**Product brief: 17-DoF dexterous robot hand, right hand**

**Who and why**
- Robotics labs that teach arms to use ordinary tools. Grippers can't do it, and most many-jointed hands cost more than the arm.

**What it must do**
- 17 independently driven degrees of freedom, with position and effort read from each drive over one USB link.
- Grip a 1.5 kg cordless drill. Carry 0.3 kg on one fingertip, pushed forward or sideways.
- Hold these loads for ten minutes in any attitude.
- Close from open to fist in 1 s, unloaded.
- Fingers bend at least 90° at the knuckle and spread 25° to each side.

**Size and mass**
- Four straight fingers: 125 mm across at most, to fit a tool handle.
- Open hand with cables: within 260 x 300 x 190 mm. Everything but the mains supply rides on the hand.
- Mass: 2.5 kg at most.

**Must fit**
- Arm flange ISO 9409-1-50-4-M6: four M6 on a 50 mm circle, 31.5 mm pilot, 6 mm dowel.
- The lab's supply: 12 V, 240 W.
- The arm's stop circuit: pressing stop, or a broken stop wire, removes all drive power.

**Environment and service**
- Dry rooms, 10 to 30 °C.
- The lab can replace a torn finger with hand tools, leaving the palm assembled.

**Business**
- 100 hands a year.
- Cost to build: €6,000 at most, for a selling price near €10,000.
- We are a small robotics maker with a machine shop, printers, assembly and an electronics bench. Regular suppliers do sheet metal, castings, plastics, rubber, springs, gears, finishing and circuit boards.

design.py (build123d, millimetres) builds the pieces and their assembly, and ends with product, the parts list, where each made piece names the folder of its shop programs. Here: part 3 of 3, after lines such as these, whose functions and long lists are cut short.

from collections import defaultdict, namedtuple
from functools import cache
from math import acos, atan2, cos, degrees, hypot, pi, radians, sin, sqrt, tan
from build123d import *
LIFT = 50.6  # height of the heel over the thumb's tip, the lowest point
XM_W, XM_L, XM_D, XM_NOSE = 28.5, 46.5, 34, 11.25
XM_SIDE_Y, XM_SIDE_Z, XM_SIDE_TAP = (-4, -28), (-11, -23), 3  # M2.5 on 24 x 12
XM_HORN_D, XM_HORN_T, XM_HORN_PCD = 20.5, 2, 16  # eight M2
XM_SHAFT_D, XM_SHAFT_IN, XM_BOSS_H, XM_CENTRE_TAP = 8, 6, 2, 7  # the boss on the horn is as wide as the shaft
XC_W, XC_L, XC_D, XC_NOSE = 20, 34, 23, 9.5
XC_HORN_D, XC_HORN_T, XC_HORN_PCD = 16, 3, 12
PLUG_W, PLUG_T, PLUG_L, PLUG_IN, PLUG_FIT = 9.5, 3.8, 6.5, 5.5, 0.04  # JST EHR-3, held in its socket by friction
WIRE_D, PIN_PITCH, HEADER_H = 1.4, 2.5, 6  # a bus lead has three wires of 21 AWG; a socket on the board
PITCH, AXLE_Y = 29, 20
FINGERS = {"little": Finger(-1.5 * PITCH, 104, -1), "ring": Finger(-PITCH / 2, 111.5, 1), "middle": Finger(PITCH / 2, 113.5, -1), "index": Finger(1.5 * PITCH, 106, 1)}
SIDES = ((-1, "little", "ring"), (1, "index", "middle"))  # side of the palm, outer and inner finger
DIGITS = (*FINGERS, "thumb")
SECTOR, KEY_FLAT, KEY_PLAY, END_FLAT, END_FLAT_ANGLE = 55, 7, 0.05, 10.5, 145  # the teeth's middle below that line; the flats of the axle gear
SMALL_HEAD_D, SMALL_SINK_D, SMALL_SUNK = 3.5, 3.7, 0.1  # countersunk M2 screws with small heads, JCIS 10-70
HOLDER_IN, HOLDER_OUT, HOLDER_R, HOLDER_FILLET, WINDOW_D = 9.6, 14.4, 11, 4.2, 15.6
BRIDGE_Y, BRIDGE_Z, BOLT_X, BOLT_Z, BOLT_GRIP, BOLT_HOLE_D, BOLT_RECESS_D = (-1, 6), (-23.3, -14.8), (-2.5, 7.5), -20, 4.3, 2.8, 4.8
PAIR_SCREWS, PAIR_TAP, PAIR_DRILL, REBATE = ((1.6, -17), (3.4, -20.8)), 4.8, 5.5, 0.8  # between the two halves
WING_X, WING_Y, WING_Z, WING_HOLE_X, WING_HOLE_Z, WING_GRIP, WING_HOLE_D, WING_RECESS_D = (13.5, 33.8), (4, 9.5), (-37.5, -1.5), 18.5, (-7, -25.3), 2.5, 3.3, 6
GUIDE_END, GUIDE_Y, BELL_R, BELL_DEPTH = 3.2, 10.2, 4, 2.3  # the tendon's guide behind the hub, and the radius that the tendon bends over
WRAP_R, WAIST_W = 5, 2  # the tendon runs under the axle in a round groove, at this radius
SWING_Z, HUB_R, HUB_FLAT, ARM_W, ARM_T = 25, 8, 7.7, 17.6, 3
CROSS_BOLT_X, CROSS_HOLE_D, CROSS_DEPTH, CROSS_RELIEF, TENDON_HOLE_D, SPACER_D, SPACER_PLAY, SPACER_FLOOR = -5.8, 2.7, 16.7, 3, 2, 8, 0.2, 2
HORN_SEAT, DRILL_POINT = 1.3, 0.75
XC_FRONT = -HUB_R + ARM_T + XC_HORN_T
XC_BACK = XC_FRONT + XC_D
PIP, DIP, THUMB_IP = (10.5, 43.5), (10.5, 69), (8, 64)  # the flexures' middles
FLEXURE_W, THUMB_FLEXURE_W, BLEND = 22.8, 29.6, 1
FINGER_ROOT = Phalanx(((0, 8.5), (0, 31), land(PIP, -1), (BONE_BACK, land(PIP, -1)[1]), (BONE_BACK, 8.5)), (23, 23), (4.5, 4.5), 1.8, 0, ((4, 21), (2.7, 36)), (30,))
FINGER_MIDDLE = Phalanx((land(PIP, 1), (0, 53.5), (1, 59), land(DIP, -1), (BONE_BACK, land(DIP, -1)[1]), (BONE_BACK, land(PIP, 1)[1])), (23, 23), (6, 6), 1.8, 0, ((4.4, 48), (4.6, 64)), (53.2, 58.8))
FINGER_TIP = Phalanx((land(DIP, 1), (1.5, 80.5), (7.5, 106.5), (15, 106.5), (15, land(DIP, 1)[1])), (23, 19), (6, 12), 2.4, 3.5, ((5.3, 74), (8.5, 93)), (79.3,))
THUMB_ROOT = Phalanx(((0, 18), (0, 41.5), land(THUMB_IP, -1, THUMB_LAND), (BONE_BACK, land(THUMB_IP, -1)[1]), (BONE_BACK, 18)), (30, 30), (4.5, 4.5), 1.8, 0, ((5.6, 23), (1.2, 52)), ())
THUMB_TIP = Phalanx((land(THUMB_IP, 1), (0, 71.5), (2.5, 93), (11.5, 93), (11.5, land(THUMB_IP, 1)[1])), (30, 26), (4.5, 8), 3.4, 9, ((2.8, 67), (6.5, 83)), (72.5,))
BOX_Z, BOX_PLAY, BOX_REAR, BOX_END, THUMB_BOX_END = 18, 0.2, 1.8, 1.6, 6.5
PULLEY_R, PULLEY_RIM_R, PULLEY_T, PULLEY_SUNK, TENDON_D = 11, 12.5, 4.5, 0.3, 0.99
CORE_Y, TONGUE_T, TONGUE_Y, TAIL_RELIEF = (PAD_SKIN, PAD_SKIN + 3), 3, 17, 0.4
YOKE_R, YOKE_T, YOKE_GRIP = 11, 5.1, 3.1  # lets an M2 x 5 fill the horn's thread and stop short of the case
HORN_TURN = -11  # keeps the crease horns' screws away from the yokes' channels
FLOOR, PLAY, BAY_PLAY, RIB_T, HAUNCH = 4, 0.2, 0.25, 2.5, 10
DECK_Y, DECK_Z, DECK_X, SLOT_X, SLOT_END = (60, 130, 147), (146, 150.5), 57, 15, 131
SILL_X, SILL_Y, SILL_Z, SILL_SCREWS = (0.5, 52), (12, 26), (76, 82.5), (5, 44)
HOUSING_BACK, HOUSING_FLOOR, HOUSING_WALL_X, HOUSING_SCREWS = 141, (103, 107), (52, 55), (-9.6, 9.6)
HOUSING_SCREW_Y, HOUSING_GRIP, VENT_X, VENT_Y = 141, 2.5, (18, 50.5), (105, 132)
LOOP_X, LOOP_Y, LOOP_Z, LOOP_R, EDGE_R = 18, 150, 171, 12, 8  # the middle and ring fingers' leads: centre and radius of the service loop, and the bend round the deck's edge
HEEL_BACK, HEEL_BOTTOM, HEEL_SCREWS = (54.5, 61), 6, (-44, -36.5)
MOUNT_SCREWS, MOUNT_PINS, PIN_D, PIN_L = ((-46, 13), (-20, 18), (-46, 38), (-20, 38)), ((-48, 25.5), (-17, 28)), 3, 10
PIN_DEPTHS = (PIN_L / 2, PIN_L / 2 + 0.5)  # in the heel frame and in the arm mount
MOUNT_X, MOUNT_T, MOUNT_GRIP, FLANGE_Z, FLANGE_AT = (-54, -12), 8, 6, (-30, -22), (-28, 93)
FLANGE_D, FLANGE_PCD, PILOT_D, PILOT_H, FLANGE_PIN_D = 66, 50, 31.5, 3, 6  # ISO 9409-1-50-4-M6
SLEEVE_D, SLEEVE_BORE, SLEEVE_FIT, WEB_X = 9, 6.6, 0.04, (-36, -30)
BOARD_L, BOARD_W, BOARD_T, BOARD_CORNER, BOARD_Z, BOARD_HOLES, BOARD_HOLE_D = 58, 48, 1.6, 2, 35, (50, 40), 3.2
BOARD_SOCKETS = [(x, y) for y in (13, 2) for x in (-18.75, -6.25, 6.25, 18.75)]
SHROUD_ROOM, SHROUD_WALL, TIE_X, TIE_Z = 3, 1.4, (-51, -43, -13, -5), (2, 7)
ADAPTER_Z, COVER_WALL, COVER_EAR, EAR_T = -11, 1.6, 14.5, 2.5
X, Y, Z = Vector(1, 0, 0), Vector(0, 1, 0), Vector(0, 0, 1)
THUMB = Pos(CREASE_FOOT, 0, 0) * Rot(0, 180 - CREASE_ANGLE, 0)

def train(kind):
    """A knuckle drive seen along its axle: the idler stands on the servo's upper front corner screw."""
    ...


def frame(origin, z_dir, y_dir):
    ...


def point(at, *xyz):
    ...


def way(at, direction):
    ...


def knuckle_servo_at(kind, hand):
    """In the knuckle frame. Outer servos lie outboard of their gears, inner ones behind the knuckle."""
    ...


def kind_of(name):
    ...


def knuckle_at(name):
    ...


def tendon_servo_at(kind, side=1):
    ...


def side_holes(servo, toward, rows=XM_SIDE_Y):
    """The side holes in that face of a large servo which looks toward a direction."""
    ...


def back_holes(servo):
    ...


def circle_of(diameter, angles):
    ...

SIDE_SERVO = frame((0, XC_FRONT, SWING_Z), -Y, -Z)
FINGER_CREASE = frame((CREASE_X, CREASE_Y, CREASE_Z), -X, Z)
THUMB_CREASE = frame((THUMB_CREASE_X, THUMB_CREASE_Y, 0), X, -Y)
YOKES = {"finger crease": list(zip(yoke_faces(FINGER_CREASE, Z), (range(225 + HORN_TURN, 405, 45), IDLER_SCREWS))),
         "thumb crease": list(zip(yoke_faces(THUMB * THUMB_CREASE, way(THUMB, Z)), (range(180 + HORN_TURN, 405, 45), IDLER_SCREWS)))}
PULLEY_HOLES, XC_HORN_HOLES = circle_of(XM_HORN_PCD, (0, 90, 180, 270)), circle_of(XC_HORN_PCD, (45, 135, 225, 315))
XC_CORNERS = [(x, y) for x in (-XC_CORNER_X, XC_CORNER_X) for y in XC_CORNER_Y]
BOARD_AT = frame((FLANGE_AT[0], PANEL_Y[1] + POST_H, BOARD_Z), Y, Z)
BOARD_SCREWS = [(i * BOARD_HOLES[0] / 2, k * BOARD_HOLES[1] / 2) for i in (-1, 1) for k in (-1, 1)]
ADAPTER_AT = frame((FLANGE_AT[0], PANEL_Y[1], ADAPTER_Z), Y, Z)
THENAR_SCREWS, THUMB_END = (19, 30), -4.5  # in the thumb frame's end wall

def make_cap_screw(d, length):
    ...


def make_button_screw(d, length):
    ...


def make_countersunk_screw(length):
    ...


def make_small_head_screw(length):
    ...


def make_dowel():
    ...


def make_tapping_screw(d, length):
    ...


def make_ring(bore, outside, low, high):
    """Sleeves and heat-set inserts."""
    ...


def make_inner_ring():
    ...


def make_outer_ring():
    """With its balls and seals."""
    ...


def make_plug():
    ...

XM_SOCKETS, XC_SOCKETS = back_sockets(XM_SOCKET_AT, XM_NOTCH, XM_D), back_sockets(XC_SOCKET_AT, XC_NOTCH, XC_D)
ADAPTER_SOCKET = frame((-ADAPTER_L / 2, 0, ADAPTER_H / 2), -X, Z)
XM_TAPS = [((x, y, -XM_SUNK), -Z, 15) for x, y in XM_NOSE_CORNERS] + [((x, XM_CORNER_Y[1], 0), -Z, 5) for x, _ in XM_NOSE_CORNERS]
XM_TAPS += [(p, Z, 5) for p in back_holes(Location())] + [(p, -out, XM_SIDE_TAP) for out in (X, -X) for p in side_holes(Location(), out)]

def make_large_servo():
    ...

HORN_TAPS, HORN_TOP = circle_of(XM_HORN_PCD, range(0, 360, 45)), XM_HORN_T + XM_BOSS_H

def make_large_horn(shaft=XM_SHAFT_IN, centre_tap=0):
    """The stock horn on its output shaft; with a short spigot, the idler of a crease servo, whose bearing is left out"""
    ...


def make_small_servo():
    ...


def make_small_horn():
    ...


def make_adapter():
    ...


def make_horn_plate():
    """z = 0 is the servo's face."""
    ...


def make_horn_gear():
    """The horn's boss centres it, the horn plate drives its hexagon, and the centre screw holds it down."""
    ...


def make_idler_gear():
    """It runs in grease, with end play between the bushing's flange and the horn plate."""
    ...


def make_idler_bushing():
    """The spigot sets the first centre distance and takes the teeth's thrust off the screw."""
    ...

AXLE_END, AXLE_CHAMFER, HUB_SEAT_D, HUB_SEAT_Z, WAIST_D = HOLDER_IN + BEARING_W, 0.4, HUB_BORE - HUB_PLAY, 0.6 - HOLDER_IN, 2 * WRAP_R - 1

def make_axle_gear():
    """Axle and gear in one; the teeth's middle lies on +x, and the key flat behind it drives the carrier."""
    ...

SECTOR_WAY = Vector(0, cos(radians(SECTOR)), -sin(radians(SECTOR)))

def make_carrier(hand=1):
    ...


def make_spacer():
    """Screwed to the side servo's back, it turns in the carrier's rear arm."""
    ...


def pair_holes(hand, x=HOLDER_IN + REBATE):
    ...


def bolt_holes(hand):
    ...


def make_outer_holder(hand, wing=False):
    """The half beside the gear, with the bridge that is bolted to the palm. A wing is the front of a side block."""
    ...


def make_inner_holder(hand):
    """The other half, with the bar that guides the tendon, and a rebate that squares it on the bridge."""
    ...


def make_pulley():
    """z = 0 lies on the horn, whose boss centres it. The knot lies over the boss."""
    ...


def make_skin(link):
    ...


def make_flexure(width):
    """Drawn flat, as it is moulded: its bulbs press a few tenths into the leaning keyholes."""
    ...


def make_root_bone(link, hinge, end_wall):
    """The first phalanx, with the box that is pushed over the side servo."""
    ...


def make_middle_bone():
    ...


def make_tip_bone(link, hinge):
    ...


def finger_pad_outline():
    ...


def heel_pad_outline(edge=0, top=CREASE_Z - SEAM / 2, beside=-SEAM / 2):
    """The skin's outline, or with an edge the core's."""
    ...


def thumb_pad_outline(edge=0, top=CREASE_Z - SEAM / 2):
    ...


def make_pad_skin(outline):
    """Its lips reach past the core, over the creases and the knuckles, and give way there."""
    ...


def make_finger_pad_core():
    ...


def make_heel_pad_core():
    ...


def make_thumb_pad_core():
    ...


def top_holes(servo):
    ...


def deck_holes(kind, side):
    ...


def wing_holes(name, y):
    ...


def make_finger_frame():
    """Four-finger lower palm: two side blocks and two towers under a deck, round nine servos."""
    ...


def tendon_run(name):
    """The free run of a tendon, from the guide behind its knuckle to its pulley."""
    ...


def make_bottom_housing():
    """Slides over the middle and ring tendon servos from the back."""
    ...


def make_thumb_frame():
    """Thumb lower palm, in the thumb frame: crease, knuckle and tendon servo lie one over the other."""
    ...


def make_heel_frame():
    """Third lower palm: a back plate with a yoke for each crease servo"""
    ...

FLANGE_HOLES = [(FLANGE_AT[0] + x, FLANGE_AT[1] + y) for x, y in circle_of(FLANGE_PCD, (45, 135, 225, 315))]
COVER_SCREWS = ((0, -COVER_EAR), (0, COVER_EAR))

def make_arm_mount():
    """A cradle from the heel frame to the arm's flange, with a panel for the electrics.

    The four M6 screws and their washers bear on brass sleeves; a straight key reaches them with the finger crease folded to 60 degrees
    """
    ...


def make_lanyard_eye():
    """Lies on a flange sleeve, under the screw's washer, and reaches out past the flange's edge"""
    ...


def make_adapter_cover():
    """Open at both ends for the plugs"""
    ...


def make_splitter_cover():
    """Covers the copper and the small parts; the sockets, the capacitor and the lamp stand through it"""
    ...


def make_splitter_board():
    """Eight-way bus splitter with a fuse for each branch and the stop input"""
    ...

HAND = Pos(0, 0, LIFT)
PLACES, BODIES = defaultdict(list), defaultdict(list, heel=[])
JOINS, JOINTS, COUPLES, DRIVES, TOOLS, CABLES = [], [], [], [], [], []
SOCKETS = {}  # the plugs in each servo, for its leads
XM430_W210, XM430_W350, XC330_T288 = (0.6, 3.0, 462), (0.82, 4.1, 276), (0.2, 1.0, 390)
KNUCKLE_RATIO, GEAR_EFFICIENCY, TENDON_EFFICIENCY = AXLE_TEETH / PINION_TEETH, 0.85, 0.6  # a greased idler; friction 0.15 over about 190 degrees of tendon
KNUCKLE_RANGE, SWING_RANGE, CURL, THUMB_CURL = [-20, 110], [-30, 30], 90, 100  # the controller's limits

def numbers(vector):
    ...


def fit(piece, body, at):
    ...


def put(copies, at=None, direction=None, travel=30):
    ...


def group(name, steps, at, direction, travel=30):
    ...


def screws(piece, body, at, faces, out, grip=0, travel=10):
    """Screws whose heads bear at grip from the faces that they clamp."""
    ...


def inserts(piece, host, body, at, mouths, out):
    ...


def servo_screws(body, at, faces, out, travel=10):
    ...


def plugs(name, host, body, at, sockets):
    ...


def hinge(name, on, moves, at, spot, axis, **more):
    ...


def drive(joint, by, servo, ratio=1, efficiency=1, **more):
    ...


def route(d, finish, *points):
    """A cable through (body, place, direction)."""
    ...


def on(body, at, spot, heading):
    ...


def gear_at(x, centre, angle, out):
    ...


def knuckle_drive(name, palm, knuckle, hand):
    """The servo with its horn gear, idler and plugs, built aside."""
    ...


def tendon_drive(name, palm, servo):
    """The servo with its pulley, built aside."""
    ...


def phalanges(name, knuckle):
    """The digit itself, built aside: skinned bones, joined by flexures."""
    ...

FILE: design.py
def digit(name, palm, knuckle, hand, idler):
    """Knuckle, side servo and digit, built aside and set into the palm along the line of its gears."""
    body, root = f"{name} carrier", f"{name} root"
    hinge(f"{name} knuckle", palm, body, knuckle, (0, 0, 0), X, range=KNUCKLE_RANGE)
    hinge(f"{name} swing", body, root, knuckle, (0, XC_FRONT, SWING_Z), Y, range=SWING_RANGE)
    if name in FINGERS:  # toward a straight neighbour a finger swings only until they touch; it has its whole swing once it is bent out of the row
        JOINTS[-1]["after"] = {f"{name} knuckle": 80}
    axle = fit("Axle gear", body, knuckle * gear_at(0, (0, 0), -SECTOR, hand * X))
    COUPLES.insert(0, {"follows": f"{name} idler", "drive": f"{name} knuckle", "ratio": -KNUCKLE_RATIO, "between": [idler, axle]})
    steps = [put(axle), put(fit("Carrier" if hand > 0 else "Mirrored carrier", body, knuckle), knuckle, -hand * X, 26),
             screws("Axle bolt", body, knuckle, [hand * CROSS_BOLT_X * X], SECTOR_WAY, HUB_FLAT, 22)]
    mirrored = lambda piece: piece if hand > 0 else f"Mirrored {piece.lower()}"
    outer = {"index": "Index holder", "little": "Little finger holder"}.get(name, mirrored("Outer holder"))
    for side, piece in ((hand, outer), (-hand, mirrored("Inner holder"))):
        holder, seat = fit(piece, palm, knuckle), knuckle * frame((side * HOLDER_IN, 0, 0), side * X, Y)
        rings = [fit("Bearing outer ring", palm, seat), fit("Bearing inner ring", body, seat)]
        JOINS.extend([[rings[0], holder, "press"], [rings[1], axle, "press"]])
        steps += group(f"{name} {piece.lower()}", [put(holder), put(rings, knuckle, -side * X, 22)], knuckle, side * X, 36)
    steps += [screws("Holder screw", palm, knuckle, [hole], -hand * X, -SMALL_SUNK) for hole in pair_holes(hand, HOLDER_OUT)]
    servo = knuckle * SIDE_SERVO
    unit = [fit("Side servo horn", body, servo), fit("Side servo", root, servo)]
    drive(f"{name} swing", unit, XC330_T288)
    finger, way_in = phalanges(name, knuckle)
    steps += [put(unit, knuckle, Z, 22), screws("Side horn screw", body, servo, [(x, y, XC_HORN_T) for x, y in XC_HORN_HOLES], Z, HORN_SEAT),
              put(fit("Spacer", root, servo * frame((0, 0, -XC_D), -Z, Y)), knuckle, Y, 8), screws("Spacer screw", root, servo, [(0, 0, -XC_D)], -Z, SPACER_FLOOR, 12),
              *group(f"{name} phalanges", finger, knuckle, Z, 45), screws("Finger screw", root, servo, [(x, y, -XC_D) for x, y in XC_CORNERS], -Z, BOX_REAR, 12),
              plugs(f"{name} side", unit[1], root, servo, XC_SOCKETS[:1] if knuckle.position.X < 0 else XC_SOCKETS[1:])]
    base = knuckle * knuckle_at(name).inverse()
    start, end = tendon_run(name)
    wrap = lambda holder, angle: on(holder, knuckle * Rot(angle, 0, 0), (0, 0, -WRAP_R), -Y)
    route(TENDON_D, "white plastic", on(f"{name} pulley", base, end, start - end), on(palm, base, start - Z * 0.4, start - end), on(palm, knuckle, (0, GUIDE_Y, -0.9), -Y - Z * 0.43),
          wrap(palm, 23), wrap(body, -75), *way_in)
    mesh_line = Vector(0, *train(kind_of(name)).idler).normalized()
    return [*group(name, steps, knuckle, -mesh_line, 40), screws("Holder bolt", palm, knuckle, bolt_holes(hand), -Y, BOLT_GRIP, 12)]


def holder_inserts(host, body, knuckles):
    return inserts("Insert M2.5", host, body, Location(), [point(knuckle, *p) for knuckle, hand in knuckles for p in bolt_holes(hand)], -Y)


def pad(name, body, base, at, faces, out):
    core, skin = fit(f"{name} pad core", body, base), fit(f"{name} pad skin", body, base)
    JOINS.append([skin, core, "glue"])
    return [*group(f"{name} pad", [put(core), put(skin, base, -Y, 5)], base, -Y), screws("Pad screw", body, at, faces, out, TONGUE_T)]


def crease(name, body, base, local, ratings, toward, angle, socket):
    """The servo's case rides in the moving section; its horn and idler are screwed into a yoke of the heel frame."""
    servo = base * local
    unit = [fit(f"{name.capitalize()} servo horn", "heel", servo * Rot(0, 0, HORN_TURN)), fit(f"{name.capitalize()} servo", body, servo)]
    idler = fit("Crease idler", "heel", servo * frame((0, 0, -XM_D - PLAY), -Z, Y))
    hinge(name, "heel", body, base, local.position, X, range=[0, angle])
    drive(name, unit, ratings)
    steps = [*group(f"{name} servo", [put(unit), put(idler, servo, -Z, 6), plugs(name, unit[1], body, servo, [socket])], base, -toward, 40), servo_screws(body, base, side_holes(local, toward), toward, 45)]
    return steps, [screws("Yoke screw", "heel", HAND * at, [(x, y, 0) for x, y in circle_of(XM_HORN_PCD, angles)], Z, YOKE_GRIP) for at, angles in YOKES[name]]

def thumb_section():
    body, base = "thumb section", HAND * THUMB
    knuckle, tendon = base * knuckle_at("thumb"), tendon_servo_at("thumb")
    servo = knuckle_at("thumb") * knuckle_servo_at("thumb", 1)
    palm = fit("Thumb frame", body, base)
    pad_holes = [(THUMB_END, TONGUE_Y, z) for z in THENAR_SCREWS]
    steps = [put(palm), holder_inserts(palm, body, [(knuckle, 1)]), inserts("Insert M3", palm, body, base, pad_holes, X)]
    crease_steps, yoke = crease("thumb crease", body, base, THUMB_CREASE, XM430_W210, Z, 70, XM_SOCKETS[1])
    drive_steps, idler = knuckle_drive("thumb", body, knuckle, 1)
    steps += [*crease_steps, *group("thumb knuckle drive", drive_steps, base, Y, 65), servo_screws(body, base, side_holes(servo, -Z, XM_SIDE_Y[1:]), -Z), servo_screws(body, base, back_holes(servo), X)]
    tendon_steps, case = tendon_drive("thumb", body, base * tendon)
    steps += [*group("thumb tendon drive", tendon_steps, base, Z, 45), servo_screws(body, base, back_holes(tendon), X), plugs("thumb tendon", case, body, base * tendon, XM_SOCKETS),
              *digit("thumb", body, knuckle, 1, idler), *pad("Thumb", body, HAND, base, pad_holes, X)]
    return [*group(body, steps, base, Z, 45), *yoke]


def finger_section():
    body = "finger section"
    palm = fit("Finger frame", body, HAND)
    pad_holes = [(x, TONGUE_Y, SILL_Z[0]) for x in SILL_SCREWS]
    steps = [put(palm), holder_inserts(palm, body, [(HAND * knuckle_at(name), f.hand) for name, f in FINGERS.items()]), inserts("Insert M3", palm, body, HAND, pad_holes, -Z),
             inserts("Insert M3", palm, body, HAND, [p for _, out, _ in SIDES for p in wing_holes(out, WING_Y[1])], -Y)]
    idlers, tendon_plugs = {}, []
    for name in ("little", "index", "ring", "middle"):
        hand = FINGERS[name].hand
        servo = knuckle_at(name) * knuckle_servo_at(kind_of(name), hand)
        drive_steps, idlers[name] = knuckle_drive(name, body, HAND * knuckle_at(name), hand)
        steps += [*group(f"{name} knuckle drive", drive_steps, HAND, Y, 80), servo_screws(body, HAND, side_holes(servo, -Z), -Z)]
        if kind_of(name) == "outer":
            steps.append(servo_screws(body, HAND, top_holes(servo), Z))
    for name in ("little", "index", "ring", "middle"):
        kind, side = kind_of(name), 1 if FINGERS[name].x > 0 else -1
        tendon_steps, case = tendon_drive(name, body, HAND * tendon_servo_at(kind, side))
        # An outer servo is plugged before it slides in, with its leads threaded down through the deck; an inner one through the housing
        (tendon_steps if kind == "outer" else tendon_plugs).append(plugs(f"{name} tendon", case, body, HAND * tendon_servo_at(kind, side), XM_SOCKETS))
        steps += [*group(f"{name} tendon drive", tendon_steps, HAND, Y, 90), servo_screws(body, HAND, deck_holes(kind, side), Z)]
    housing, tops = fit("Bottom housing", body, HAND), [(x, HOUSING_SCREW_Y, DECK_Z[0]) for x in HOUSING_SCREWS]
    steps += [*group("housing", [put(housing), inserts("Insert M3", housing, body, HAND, tops, Z)], HAND, Y, 50), screws("Pad screw", body, HAND, tops, Z, HOUSING_GRIP), *tendon_plugs]
    crease_steps, yoke = crease("finger crease", body, HAND, FINGER_CREASE, XM430_W350, Y, 60, XM_SOCKETS[0])
    steps += crease_steps
    for name in ("ring", "middle", "little", "index"):
        steps += digit(name, body, HAND * knuckle_at(name), FINGERS[name].hand, idlers[name])
        if kind_of(name) == "outer":
            steps.append(screws("Wing screw", body, HAND, wing_holes(name, WING_Y[1]), -Y, WING_GRIP))
    steps += pad("Finger", body, HAND, HAND, pad_holes, -Z)
    return [*group(body, steps, HAND, Z, 50), *yoke]


def heel_section():
    heel, pad_holes = fit("Heel frame", "heel", HAND), [(x, TONGUE_Y, HEEL_BOTTOM) for x in HEEL_SCREWS]
    return [put(heel), inserts("Insert M3", heel, "heel", HAND, [(x, HEEL_BACK[1], z) for x, z in MOUNT_SCREWS], Y), inserts("Insert M3", heel, "heel", HAND, pad_holes, -Z),
            inserts("Mount dowel", heel, "heel", HAND, [(x, HEEL_BACK[1] - PIN_DEPTHS[0], z) for x, z in MOUNT_PINS], Y), *pad("Heel", "heel", HAND, HAND, pad_holes, -Z)]


def mount_section():
    body, board, adapter = "heel", HAND * BOARD_AT, HAND * ADAPTER_AT
    mount, posts, ears = fit("Arm mount", body, HAND), [(*p, 0) for p in BOARD_SCREWS], [(*p, 0) for p in COVER_SCREWS]
    aside = [put(mount), inserts("Insert M3", mount, body, board, posts, Z), inserts("Insert M3", mount, body, adapter, ears, Z),
             inserts("Flange sleeve", mount, body, HAND, [(*p, FLANGE_Z[0]) for p in FLANGE_HOLES], -Z)]
    eye = fit("Lanyard eye", body, HAND * Pos(*FLANGE_HOLES[2], FLANGE_Z[1]))
    JOINS.append([eye, mount, "glue"])  # until the flange screw clamps it
    aside.append(put(eye, HAND, Z, 10))
    unit = fit("USB adapter", body, adapter)
    return [*group("mount", aside, HAND, Y), screws("Mount screw", body, HAND, [(x, HEEL_BACK[1], z) for x, z in MOUNT_SCREWS], Y, MOUNT_GRIP, 12),
            put(fit("Splitter board", body, board), board, Z, 10), put(fit("Splitter cover", body, board), board, Z, 25),
            screws("Board screw", body, board, posts, Z, BOARD_T + SHROUD_ROOM + SHROUD_WALL, 12),
            put(unit, adapter, Z, 10), put(fit("Adapter cover", body, adapter), adapter, Z, 20), screws("Pad screw", body, adapter, ears, Z, EAR_T), plugs("adapter", unit, body, adapter, [ADAPTER_SOCKET])]


def lead(start, *way_points, end, flat=1):
    """A bus lead from one socket to another; both ends are (body, place of the socket). It has no twist over its last flat points."""
    (first, leaves), (last, enters), tip = start, end, PLUG_L - PLUG_IN
    headings = [way(leaves, Z), *(heading.normalized() for _, _, heading in way_points), way(enters, -Z)]
    rows = [way(leaves, X)]  # ground, 12 V and data lie side by side
    for before, ahead in zip(headings, headings[1:]):
        rows.append(rows[-1] - (before + ahead) * (rows[-1].dot(ahead) / (1 + before.dot(ahead))))
    twist = degrees(atan2(rows[-1].cross(way(enters, X)).dot(headings[-1]), rows[-1].dot(way(enters, X))))  # spread along the lead
    rows = [row.rotate(Axis((0, 0, 0), heading), twist * min(1, k / (len(way_points) - flat))) for k, (row, heading) in enumerate(zip(rows[1:-1], headings[1:]))]
    for pin in (-1, 0, 1):
        points = [(body, spot + row * pin * WIRE_D, heading) for (body, spot, heading), row in zip(way_points, rows)]
        route(WIRE_D, "black plastic", on(first, leaves, (pin * PIN_PITCH, 0, tip), Z), *points, on(last, enters, (pin * PIN_PITCH, 0, tip), -Z))


def bus_leads():
    """Each digit's chain runs from the splitter through its knuckle and tendon servos to its side servo; the last lead is 240 long, or 300 for the middle and ring fingers"""
    splitter = [("heel", HAND * BOARD_AT * Pos(x, y, BOARD_T + HEADER_H - PLUG_L + PLUG_IN)) for x, y in BOARD_SOCKETS]
    heel = lambda spot, heading: on("heel", HAND, spot, heading)
    thumb = lambda spot, heading: on("thumb section", HAND * THUMB, spot, heading)
    before = lambda socket, gap, sign=-1: on(*socket, (0, 0, gap), sign * Z)
    for socket, (name, finger) in zip(splitter, reversed(FINGERS.items())):
        side, x = 1 if finger.x > 0 else -1, socket[1].position.X
        palm = lambda spot, heading: on("finger section", HAND, (side * spot[0], *spot[1:]), (side * heading.X, heading.Y, heading.Z))
        low, high = sorted(SOCKETS[f"{name} knuckle"], key=lambda s: s[1].position.Z)
        (lower, upper), eye = (s[1].position.Z - LIFT for s in (low, high)), SOCKETS[f"{name} side"][0]
        lane = 93.5 if kind_of(name) == "outer" else 51.5  # behind the knuckle servo's back
        toward_plug = 1 if eye[1].position.X > finger.x else -1
        box = lambda x, y, z, heading: on(f"{name} root", HAND * knuckle_at(name), (toward_plug * x, XC_BACK + y, z), (toward_plug * heading.X, heading.Y, heading.Z))
        channel = [box(-2.6, -0.7, 59, -Z), box(-2.6, 0.9, 50, -Z), box(-2.5, 2.3, 41.9, (X + Y) / 2 - Z), box(0.6, 3.6, 38.9, X + Y / 10 - Z / 2), box(4, 2.8, 37.7, X - 0.6 * Y - Z / 5)]
        slack = [heel((x, 146, 57), Y / 3 + Z), heel((x, 129, 70), -Y), heel((x, 114, 50), -Z), heel((x, 103, 32), -Y), heel((0.85 * x + 0.15 * side * lane, 92, 46), Z + side * X / 3)]  # for the finger crease
        lead(socket, *slack, palm((lane - 14, 105, lower - 6), X + Z / 2), palm((lane, 89, lower), -Y), palm((lane, 72, lower), -Y), end=low)
        if kind_of(name) == "outer":
            onward, feed = sorted(SOCKETS[f"{name} tendon"], key=lambda s: s[1].position.Y)
            slot = lambda socket, sign: palm((39, socket[1].position.Y, 150), sign * (X + Z))
            lead(high, palm((lane, 72, upper), Y), palm((lane, 82, upper), Y), palm((76, 95, 92), -X), palm((22, 95, 95), -X), palm((5, 84, 114), Z), palm((6, 82, 144), Z), palm((26, 103, 157), X),
                 palm((52, 104, 158), X), palm((61, 95, 158), -Y), palm((51, 87, 157), -X), slot(feed, -1), end=feed)
            over = [slot(onward, 1), palm((48, 78, 162), Y), palm((42, 116, 163), Y), palm((54, 127, 163), X), palm((66, 112, 163), -Y), palm((52, 86, 163), -Y - X / 2)]
        else:
            feed, onward = sorted(SOCKETS[f"{name} tendon"], key=lambda s: s[1].position.Z)
            lead(high, palm((lane, 72, upper), Y), palm((lane, 102, 97), Y), palm((53.5, 117, 111), Z), end=feed)
            # Round the deck's edge, under the outer finger's loop, and back into a service loop that rolls forward as the knuckle bends
            y, run = onward[1].position.Y, LOOP_Z - LOOP_R
            over = [before(onward, 12, 1), palm((DECK_X + EDGE_R, y, run - EDGE_R), Z), palm((DECK_X, y, run), -X), palm((LOOP_X + LOOP_R, y, run), -X), palm((LOOP_X, y + LOOP_R, run), Y),
                    palm((LOOP_X, LOOP_Y, run), Y), palm((LOOP_X, LOOP_Y + LOOP_R, LOOP_Z), Z), palm((LOOP_X, LOOP_Y, LOOP_Z + LOOP_R), -Y)]
        lead(onward, *over, box(-2.6, 8, 68, -Y), *channel, end=eye, flat=len(channel))
    lead(SOCKETS["adapter"][0], heel((8, 135, 0), Z), heel((0, 149, 29), Z - X / 3), end=splitter[4])
    (low, high), (feed, onward) = (sorted(SOCKETS[f"thumb {servo}"], key=lambda s: s[1].position.X) for servo in ("knuckle", "tendon"))
    eye = SOCKETS["thumb side"][0]
    lead(splitter[5], heel((-8, 154, 35), X), heel((22, 146, 56), X + Z / 2), heel((52, 136, 50), -Z), heel((30, 124, 18), -X - Z), thumb((3, 98, 22), -Y), thumb((4, 78, 21), -Y), end=low)
    lead(high, thumb((4, 74, 48), Y), before(feed, 11), end=feed)
    lead(onward, before(onward, 10, 1), thumb((0, 90, 87), Z), thumb((-14, 100, 94), Y / 2 - X), thumb((-50, 108, 86), -X), thumb((-62, 95, 85), -Y), thumb((-46, 84, 84), X), thumb((-34, 73, 85), -Y), thumb((-56, 56, 87), -Y - X / 2), before(eye, 7), end=eye)
    lead(splitter[6], heel((-15, 160, 41), X), heel((14, 128, 38), -Y), heel((10, 92, 30), -Y), thumb((-51, 45, 11), -Y), end=SOCKETS["thumb crease"][0])
    lead(splitter[7], heel((-57, 149, 37), -X), heel((-68, 125, 35), -Y), heel((-62, 90, 45), -Y), heel((-40, 76, 52), X), heel((-16, 56, 53), -Y), on("finger section", HAND, (-15.3, 35, 53), -Y), end=SOCKETS["finger crease"][0])


def copies(name, piece):
    return [at * piece for at in PLACES[name]]


def made(folder, material, finish="#8c8c8a plastic", **more):
    return {"folder": folder, "material": material, "finish": finish, **more}


def tapped(d, pitch, holes):
    return [{"male": False, "d": d, "pitch": pitch, "from": numbers(p), "to": numbers(Vector(p) + inward * depth)} for p, inward, depth in holes]


def large_servo(name):
    return {"bought": name, "material": "aluminium", "finish": "#80807e paint", "grams": 78, "threads": tapped(2.5, 0.45, XM_TAPS)}


def large_horn(name, grams=4, centre=()):
    return {"bought": name, "material": "aluminium", "finish": "aluminium", "grams": grams, "threads": [*tapped(2, 0.4, [((x, y, XM_HORN_T), -Z, XM_HORN_T) for x, y in HORN_TAPS]), *centre]}


def small_head_screw(length):
    return {"bought": f"countersunk screw M2 x {length}, small head, JCIS 10-70", "material": "steel", "grams": round(0.025 * (length + 1), 2),
            "threads": [{"male": True, "d": 2, "pitch": 0.4, "from": [0, 0, 1 - SMALL_HEAD_D / 2], "to": [0, 0, -length]}]}


if __name__ == "__main__":
    order = heel_section() + thumb_section() + finger_section() + mount_section()
    bus_leads()
    assembly = Compound(children=[
        *copies("Heel frame", make_heel_frame()),  # Heel frame
        *copies("Finger frame", make_finger_frame()),  # Finger frame
        *copies("Thumb frame", make_thumb_frame()),  # Thumb frame
        *copies("Bottom housing", make_bottom_housing()),  # Bottom housing
        *copies("Arm mount", make_arm_mount()),  # Arm mount
        *copies("Adapter cover", make_adapter_cover()),  # Adapter cover
        *copies("Splitter cover", make_splitter_cover()),  # Splitter cover
        *copies("Splitter board", make_splitter_board()),  # Splitter board
        *copies("Lanyard eye", make_lanyard_eye()),  # Lanyard eye
        *copies("Finger pad core", make_finger_pad_core()),  # Finger pad core
        *copies("Heel pad core", make_heel_pad_core()),  # Heel pad core
        *copies("Thumb pad core", make_thumb_pad_core()),  # Thumb pad core
        *copies("Finger pad skin", make_pad_skin(finger_pad_outline())),  # Finger pad skin
        *copies("Heel pad skin", make_pad_skin(heel_pad_outline())),  # Heel pad skin
        *copies("Thumb pad skin", make_pad_skin(thumb_pad_outline())),  # Thumb pad skin
        *copies("Finger root bone", make_root_bone(FINGER_ROOT, PIP, BOX_END)),  # Finger root bone
        *copies("Finger middle bone", make_middle_bone()),  # Finger middle bone
        *copies("Finger tip bone", make_tip_bone(FINGER_TIP, DIP)),  # Finger tip bone
        *copies("Thumb root bone", make_root_bone(THUMB_ROOT, THUMB_IP, THUMB_BOX_END)),  # Thumb root bone
        *copies("Thumb tip bone", make_tip_bone(THUMB_TIP, THUMB_IP)),  # Thumb tip bone
        *copies("Finger root skin", make_skin(FINGER_ROOT)),  # Finger root skin
        *copies("Finger middle skin", make_skin(FINGER_MIDDLE)),  # Finger middle skin
        *copies("Finger tip skin", make_skin(FINGER_TIP)),  # Finger tip skin
        *copies("Thumb root skin", make_skin(THUMB_ROOT)),  # Thumb root skin
        *copies("Thumb tip skin", make_skin(THUMB_TIP)),  # Thumb tip skin
        *copies("Finger flexure", make_flexure(FLEXURE_W)),  # Finger flexure
        *copies("Thumb flexure", make_flexure(THUMB_FLEXURE_W)),  # Thumb flexure
        *copies("Inner holder", make_inner_holder(1)),  # Inner holder
        *copies("Mirrored inner holder", make_inner_holder(-1)),  # Mirrored inner holder
        *copies("Outer holder", make_outer_holder(1)),  # Outer holder
        *copies("Mirrored outer holder", make_outer_holder(-1)),  # Mirrored outer holder
        *copies("Little finger holder", make_outer_holder(-1, wing=True)),  # Little finger holder
        *copies("Index holder", make_outer_holder(1, wing=True)),  # Index holder
        *copies("Carrier", make_carrier()),  # Carrier
        *copies("Mirrored carrier", make_carrier(-1)),  # Mirrored carrier
        *copies("Axle gear", make_axle_gear()),  # Axle gear
        *copies("Idler gear", make_idler_gear()),  # Idler gear
        *copies("Horn gear", make_horn_gear()),  # Horn gear
        *copies("Horn plate", make_horn_plate()),  # Horn plate
        *copies("Idler bushing", make_idler_bushing()),  # Idler bushing
        *copies("Spacer", make_spacer()),  # Spacer
        *copies("Pulley", make_pulley()),  # Pulley
        *copies("Knuckle servo", make_large_servo()),  # Knuckle servo
        *copies("Knuckle servo horn", make_large_horn(centre_tap=XM_CENTRE_TAP)),  # Knuckle servo horn
        *copies("Tendon servo", make_large_servo()),  # Tendon servo
        *copies("Tendon servo horn", make_large_horn()),  # Tendon servo horn
        *copies("Finger crease servo", make_large_servo()),  # Finger crease servo
        *copies("Finger crease servo horn", make_large_horn()),  # Finger crease servo horn
        *copies("Thumb crease servo", make_large_servo()),  # Thumb crease servo
        *copies("Thumb crease servo horn", make_large_horn()),  # Thumb crease servo horn
        *copies("Crease idler", make_large_horn(4)),  # Crease idler
        *copies("Side servo", make_small_servo()),  # Side servo
        *copies("Side servo horn", make_small_horn()),  # Side servo horn
        *copies("Bearing outer ring", make_outer_ring()),  # Bearing outer ring
        *copies("Bearing inner ring", make_inner_ring()),  # Bearing inner ring
        *copies("USB adapter", make_adapter()),  # USB adapter
        *copies("Bus plug", make_plug()),  # Bus plug
        *copies("Insert M3", make_ring(3, 4, -4, 0)),  # Insert M3
        *copies("Insert M2.5", make_ring(2.5, 3.5, -4, 0)),  # Insert M2.5
        *copies("Flange sleeve", make_ring(SLEEVE_BORE, SLEEVE_D + SLEEVE_FIT, FLANGE_Z[0] - FLANGE_Z[1], 0)),  # Flange sleeve
        *copies("Mount dowel", make_dowel()),  # Mount dowel
        *copies("Servo screw", make_button_screw(2.5, 5)),  # Servo screw
        *copies("Horn gear screw", make_button_screw(2.5, 8)),  # Horn gear screw
        *copies("Pad screw", make_button_screw(3, 6)),  # Pad screw
        *copies("Board screw", make_button_screw(3, 10)),  # Board screw
        *copies("Mount screw", make_cap_screw(3, 10)),  # Mount screw
        *copies("Wing screw", make_cap_screw(3, 6)),  # Wing screw
        *copies("Holder bolt", make_cap_screw(2.5, 8)),  # Holder bolt
        *copies("Axle bolt", make_button_screw(2.5, 16)),  # Axle bolt
        *copies("Idler screw", make_cap_screw(2.5, 22)),  # Idler screw
        *copies("Horn screw", make_countersunk_screw(6)),  # Horn screw
        *copies("Yoke screw", make_cap_screw(2, 5)),  # Yoke screw
        *copies("Holder screw", make_small_head_screw(8)),  # Holder screw
        *copies("Plate screw", make_small_head_screw(3)),  # Plate screw
        *copies("Side horn screw", make_tapping_screw(2, 4)),  # Side horn screw
        *copies("Finger screw", make_tapping_screw(2, 8)),  # Finger screw
        *copies("Spacer screw", make_tapping_screw(2.6, 6)),  # Spacer screw
    ])

    FAST = "servo Dynamixel XM430-W210-T, 12 V 2.3 A, 212.6:1, 3.0 N m"
    STRONG = "servo Dynamixel XM430-W350-T, 12 V 2.3 A, 353.5:1, 4.1 N m"
    SMALL = "servo Dynamixel XC330-T288-T, 12 V 0.9 A, 288:1, 1.0 N m"
    BEARING = "ball bearing 6701-2RS, 12 x 18 x 4"
    printed = ["Heel frame", "Finger frame", "Thumb frame", "Bottom housing", "Arm mount", "Adapter cover", "Splitter cover", "Finger pad core", "Heel pad core", "Thumb pad core", "Spacer", "Pulley"]
    bones = ["Finger root bone", "Finger middle bone", "Finger tip bone", "Thumb root bone", "Thumb tip bone"]
    soft = ["Finger root skin", "Finger middle skin", "Finger tip skin", "Thumb root skin", "Thumb tip skin", "Finger flexure", "Thumb flexure"]
    folder = lambda name: name.lower().replace(" ", "_")
    grasp = lambda knuckle, curl, names=FINGERS: {f"{name} {joint}": angle for name in names for joint, angle in (("knuckle", knuckle), ("curl", curl))}
    spread = lambda angle: {f"{name} swing": angle * f.x / (1.5 * PITCH) for name, f in FINGERS.items()}

    product = {
        "name": "LEAP Hand V2 Advanced, right hand",
        "yearly": 100,
        "pieces": {
            **{name: made(folder(name), "PLA") for name in printed},
            **{name: made(folder(name), "PA12") for name in bones},
            **{name: made(folder(name), "TPU") for name in soft},
            **{name: made(folder(name), "rubber NBR", "#8c8c8a rubber") for name in ("Finger pad skin", "Heel pad skin", "Thumb pad skin")},
            **{name: made(folder(name), "aluminium 7075-T6", "#8c8c8a anodised aluminium") for name in ("Carrier", "Mirrored carrier", "Inner holder", "Mirrored inner holder", "Idler gear", "Horn gear", "Horn plate")},
            **{name: made(folder(name), "aluminium 7075-T6", "#8c8c8a anodised aluminium", threads=tapped(2, 0.4, [(p, hand * X, PAIR_TAP) for p in pair_holes(hand)]))
               for name, hand in (("Outer holder", 1), ("Mirrored outer holder", -1), ("Index holder", 1), ("Little finger holder", -1))},
            "Axle gear": made("axle_gear", "aluminium 7075-T6", "#8c8c8a anodised aluminium", threads=tapped(2.5, 0.45, [((HUB_SEAT_D / 2 - CROSS_RELIEF, 0, CROSS_BOLT_X), -X, HUB_SEAT_D - CROSS_RELIEF)])),
            "Idler bushing": made("idler_bushing", "brass C360", "brass"),
            "Splitter board": made("splitter_board", "FR4", "green"),
            "Lanyard eye": made("lanyard_eye", "steel", "steel"),
            "Knuckle servo": large_servo(FAST),
            "Knuckle servo horn": large_horn(FAST, centre=tapped(2.5, 0.45, [((0, 0, HORN_TOP), -Z, XM_CENTRE_TAP)])),
            "Tendon servo": large_servo(STRONG), "Tendon servo horn": large_horn(STRONG),
            "Finger crease servo": large_servo(STRONG), "Finger crease servo horn": large_horn(STRONG),
            "Thumb crease servo": large_servo(FAST), "Thumb crease servo horn": large_horn(FAST),
            "Crease idler": large_horn("idler set HN12-I101 with bearing", 3),
            "Side servo": {"bought": SMALL, "material": "plastic", "finish": "#80807e plastic", "grams": 22},
            "Side servo horn": {"bought": SMALL, "material": "plastic", "finish": "#80807e plastic", "grams": 1},
            "Bearing outer ring": {"bought": BEARING, "material": "steel", "grams": 2.1},
            "Bearing inner ring": {"bought": BEARING, "material": "steel", "grams": 1},
            "USB adapter": {"bought": "USB to TTL bus adapter U2D2, 5 V", "material": "plastic", "finish": "black plastic", "grams": 9},
            "Bus plug": {"bought": "plug JST EHR-3, 3 A", "material": "plastic", "finish": "white plastic", "grams": 0.3},
            "Flange sleeve": {"bought": "compression limiter for M6, 9 x 8, knurled", "material": "brass", "finish": "brass", "grams": 2},
            "Holder screw": small_head_screw(8), "Plate screw": small_head_screw(3),
            **{name: {"bought": size} for name, size in {
                "Insert M3": "INSERT M3x4", "Insert M2.5": "INSERT M2.5x4", "Mount dowel": "ISO2338 3x10", "Servo screw": "ISO7380 M2.5x5", "Horn gear screw": "ISO7380 M2.5x8",
                "Pad screw": "ISO7380 M3x6", "Board screw": "ISO7380 M3x10", "Mount screw": "ISO4762 M3x10", "Wing screw": "ISO4762 M3x6", "Holder bolt": "ISO4762 M2.5x8",
                "Axle bolt": "ISO7380 M2.5x16", "Idler screw": "ISO4762 M2.5x22", "Horn screw": "ISO10642 M2x6", "Yoke screw": "ISO4762 M2x5", "Side horn screw": "TAPPING 2x4",
                "Finger screw": "TAPPING 2x8", "Spacer screw": "TAPPING 2.6x6"}.items()},
        },
        "bodies": dict(BODIES),
        "joins": JOINS,
        "joints": JOINTS,
        "stops": [{"joint": "finger crease", "at": 0, "between": ["Finger frame-1", "Heel frame-1"]}],
        "couples": COUPLES,
        # Peaks are stall torques, which the current limits below cut. Duty: with the fingers level, a loaded fingertip puts the finger crease over its continuous torque (about three minutes
        # with all four loaded), so loads are carried with the fingers hanging or upright; a hard thumb pinch, and over 0.25 kg sideways on a fingertip, are also for short spells
        "drives": DRIVES,
        "tools": TOOLS,
        # The pads' soft lips ride over each other at the creases, and give way to the knuckles
        "bends": [*[["Heel pad skin-1", f"{other}-1"] for other in ("Finger pad skin", "Finger pad core", "Thumb pad skin", "Thumb pad core", "Thumb crease servo", "Thumb frame")],
                  *[["Thumb pad skin-1", f"{other}-1"] for other in ("Finger pad skin", "Finger pad core")],
                  *[["Thumb pad skin-1" if name == "thumb" else "Finger pad skin-1", copy] for name in DIGITS for copy in BODIES[f"{name} carrier"] + BODIES[f"{name} root"]
                    if any(word in copy.lower() for word in ("carrier", "root", "side"))]],
        # Rail: 12 V, 20 A from a current-limited mains supply outside the hand, on the splitter's XT60 socket. Two P-channel switches in series pass it while both stop loops on the four-pole socket 10 are closed:
        # the stop button at the arm's controller, with a normally closed contact for each loop, or a broken stop lead, cuts all drives and frees the grip.
        # Before a start the line between the two switches must stand at 6 V; otherwise one is stuck, and neither closes. Each of the seven branches has its own 3 A fuse.
        # Every servo holds its own motor driver and absolute encoder; there are no brakes, fans or other sensors. One three-wire bus (ground, 12 V, data) joins all 17.
        # Splitter sockets 1 to 4 feed index, middle, ring and little finger, and socket 6 the thumb; socket 7 feeds the thumb crease and socket 8 the finger crease.
        # Socket 5 takes ground and data of the USB adapter, which draws 5 V, 0.1 A from the host. The first five cables are the tendons, of 445 N monofilament.
        # All servos run in current-based position mode, with limits: knuckle 0.85 A (1.9 N m at the joint), tendon 0.7 A (113 N), side 0.6 A (0.66 N m), finger crease 1.7 A (3 N m), thumb crease 1.5 A (1.9 N m).
        # So a digit's chain draws 2.15 A through its 3 A plugs, and the hand 14 A; a chain that stalls without its limits (5.5 A) blows its fuse. The servos shut down at 50 C, for the PLA's sake
        "cables": CABLES,
        "order": order,
        "show": [
            {"move": {**spread(18), "thumb swing": -20}, "seconds": 0.8},
            {"move": {**spread(0), **grasp(0, 85), "thumb swing": 0, "thumb curl": 85}, "seconds": 1.1},
            {"move": {**grasp(35, 15), **grasp(75, 20, ["middle"]), **grasp(64, 31, ["thumb"]), "thumb swing": -24, "thumb crease": 50, "finger crease": 8}, "seconds": 1.4},
            {"move": {**grasp(5, 5, DIGITS), "thumb swing": 0, "thumb crease": 15}, "seconds": 0.9},
            {"move": {**grasp(40, 45), **grasp(55, 45, ["thumb"]), "thumb swing": -5, "finger crease": 40}, "seconds": 1.3},
            {"move": {**grasp(0, 0, DIGITS), "thumb swing": 0, "finger crease": 0, "thumb crease": 0}, "seconds": 1},
        ],
        "stands": False,
        "mounted": ["Arm mount-1"],
        "part_of": "robot arm",
        "spec": {"grams": 1800, "volts": 12, "watts": 240, "mates": [["Arm mount-1", f"PCD {FLANGE_PCD}"]],  # watts are the supply's; the mass is an estimate
                 "loads": [{"joint": "finger crease", "newton_metres": 3}, {"joint": "thumb crease", "newton_metres": 1.9}, *[{"joint": f"{name} knuckle", "newton_metres": 1.9} for name in DIGITS]]},
    }
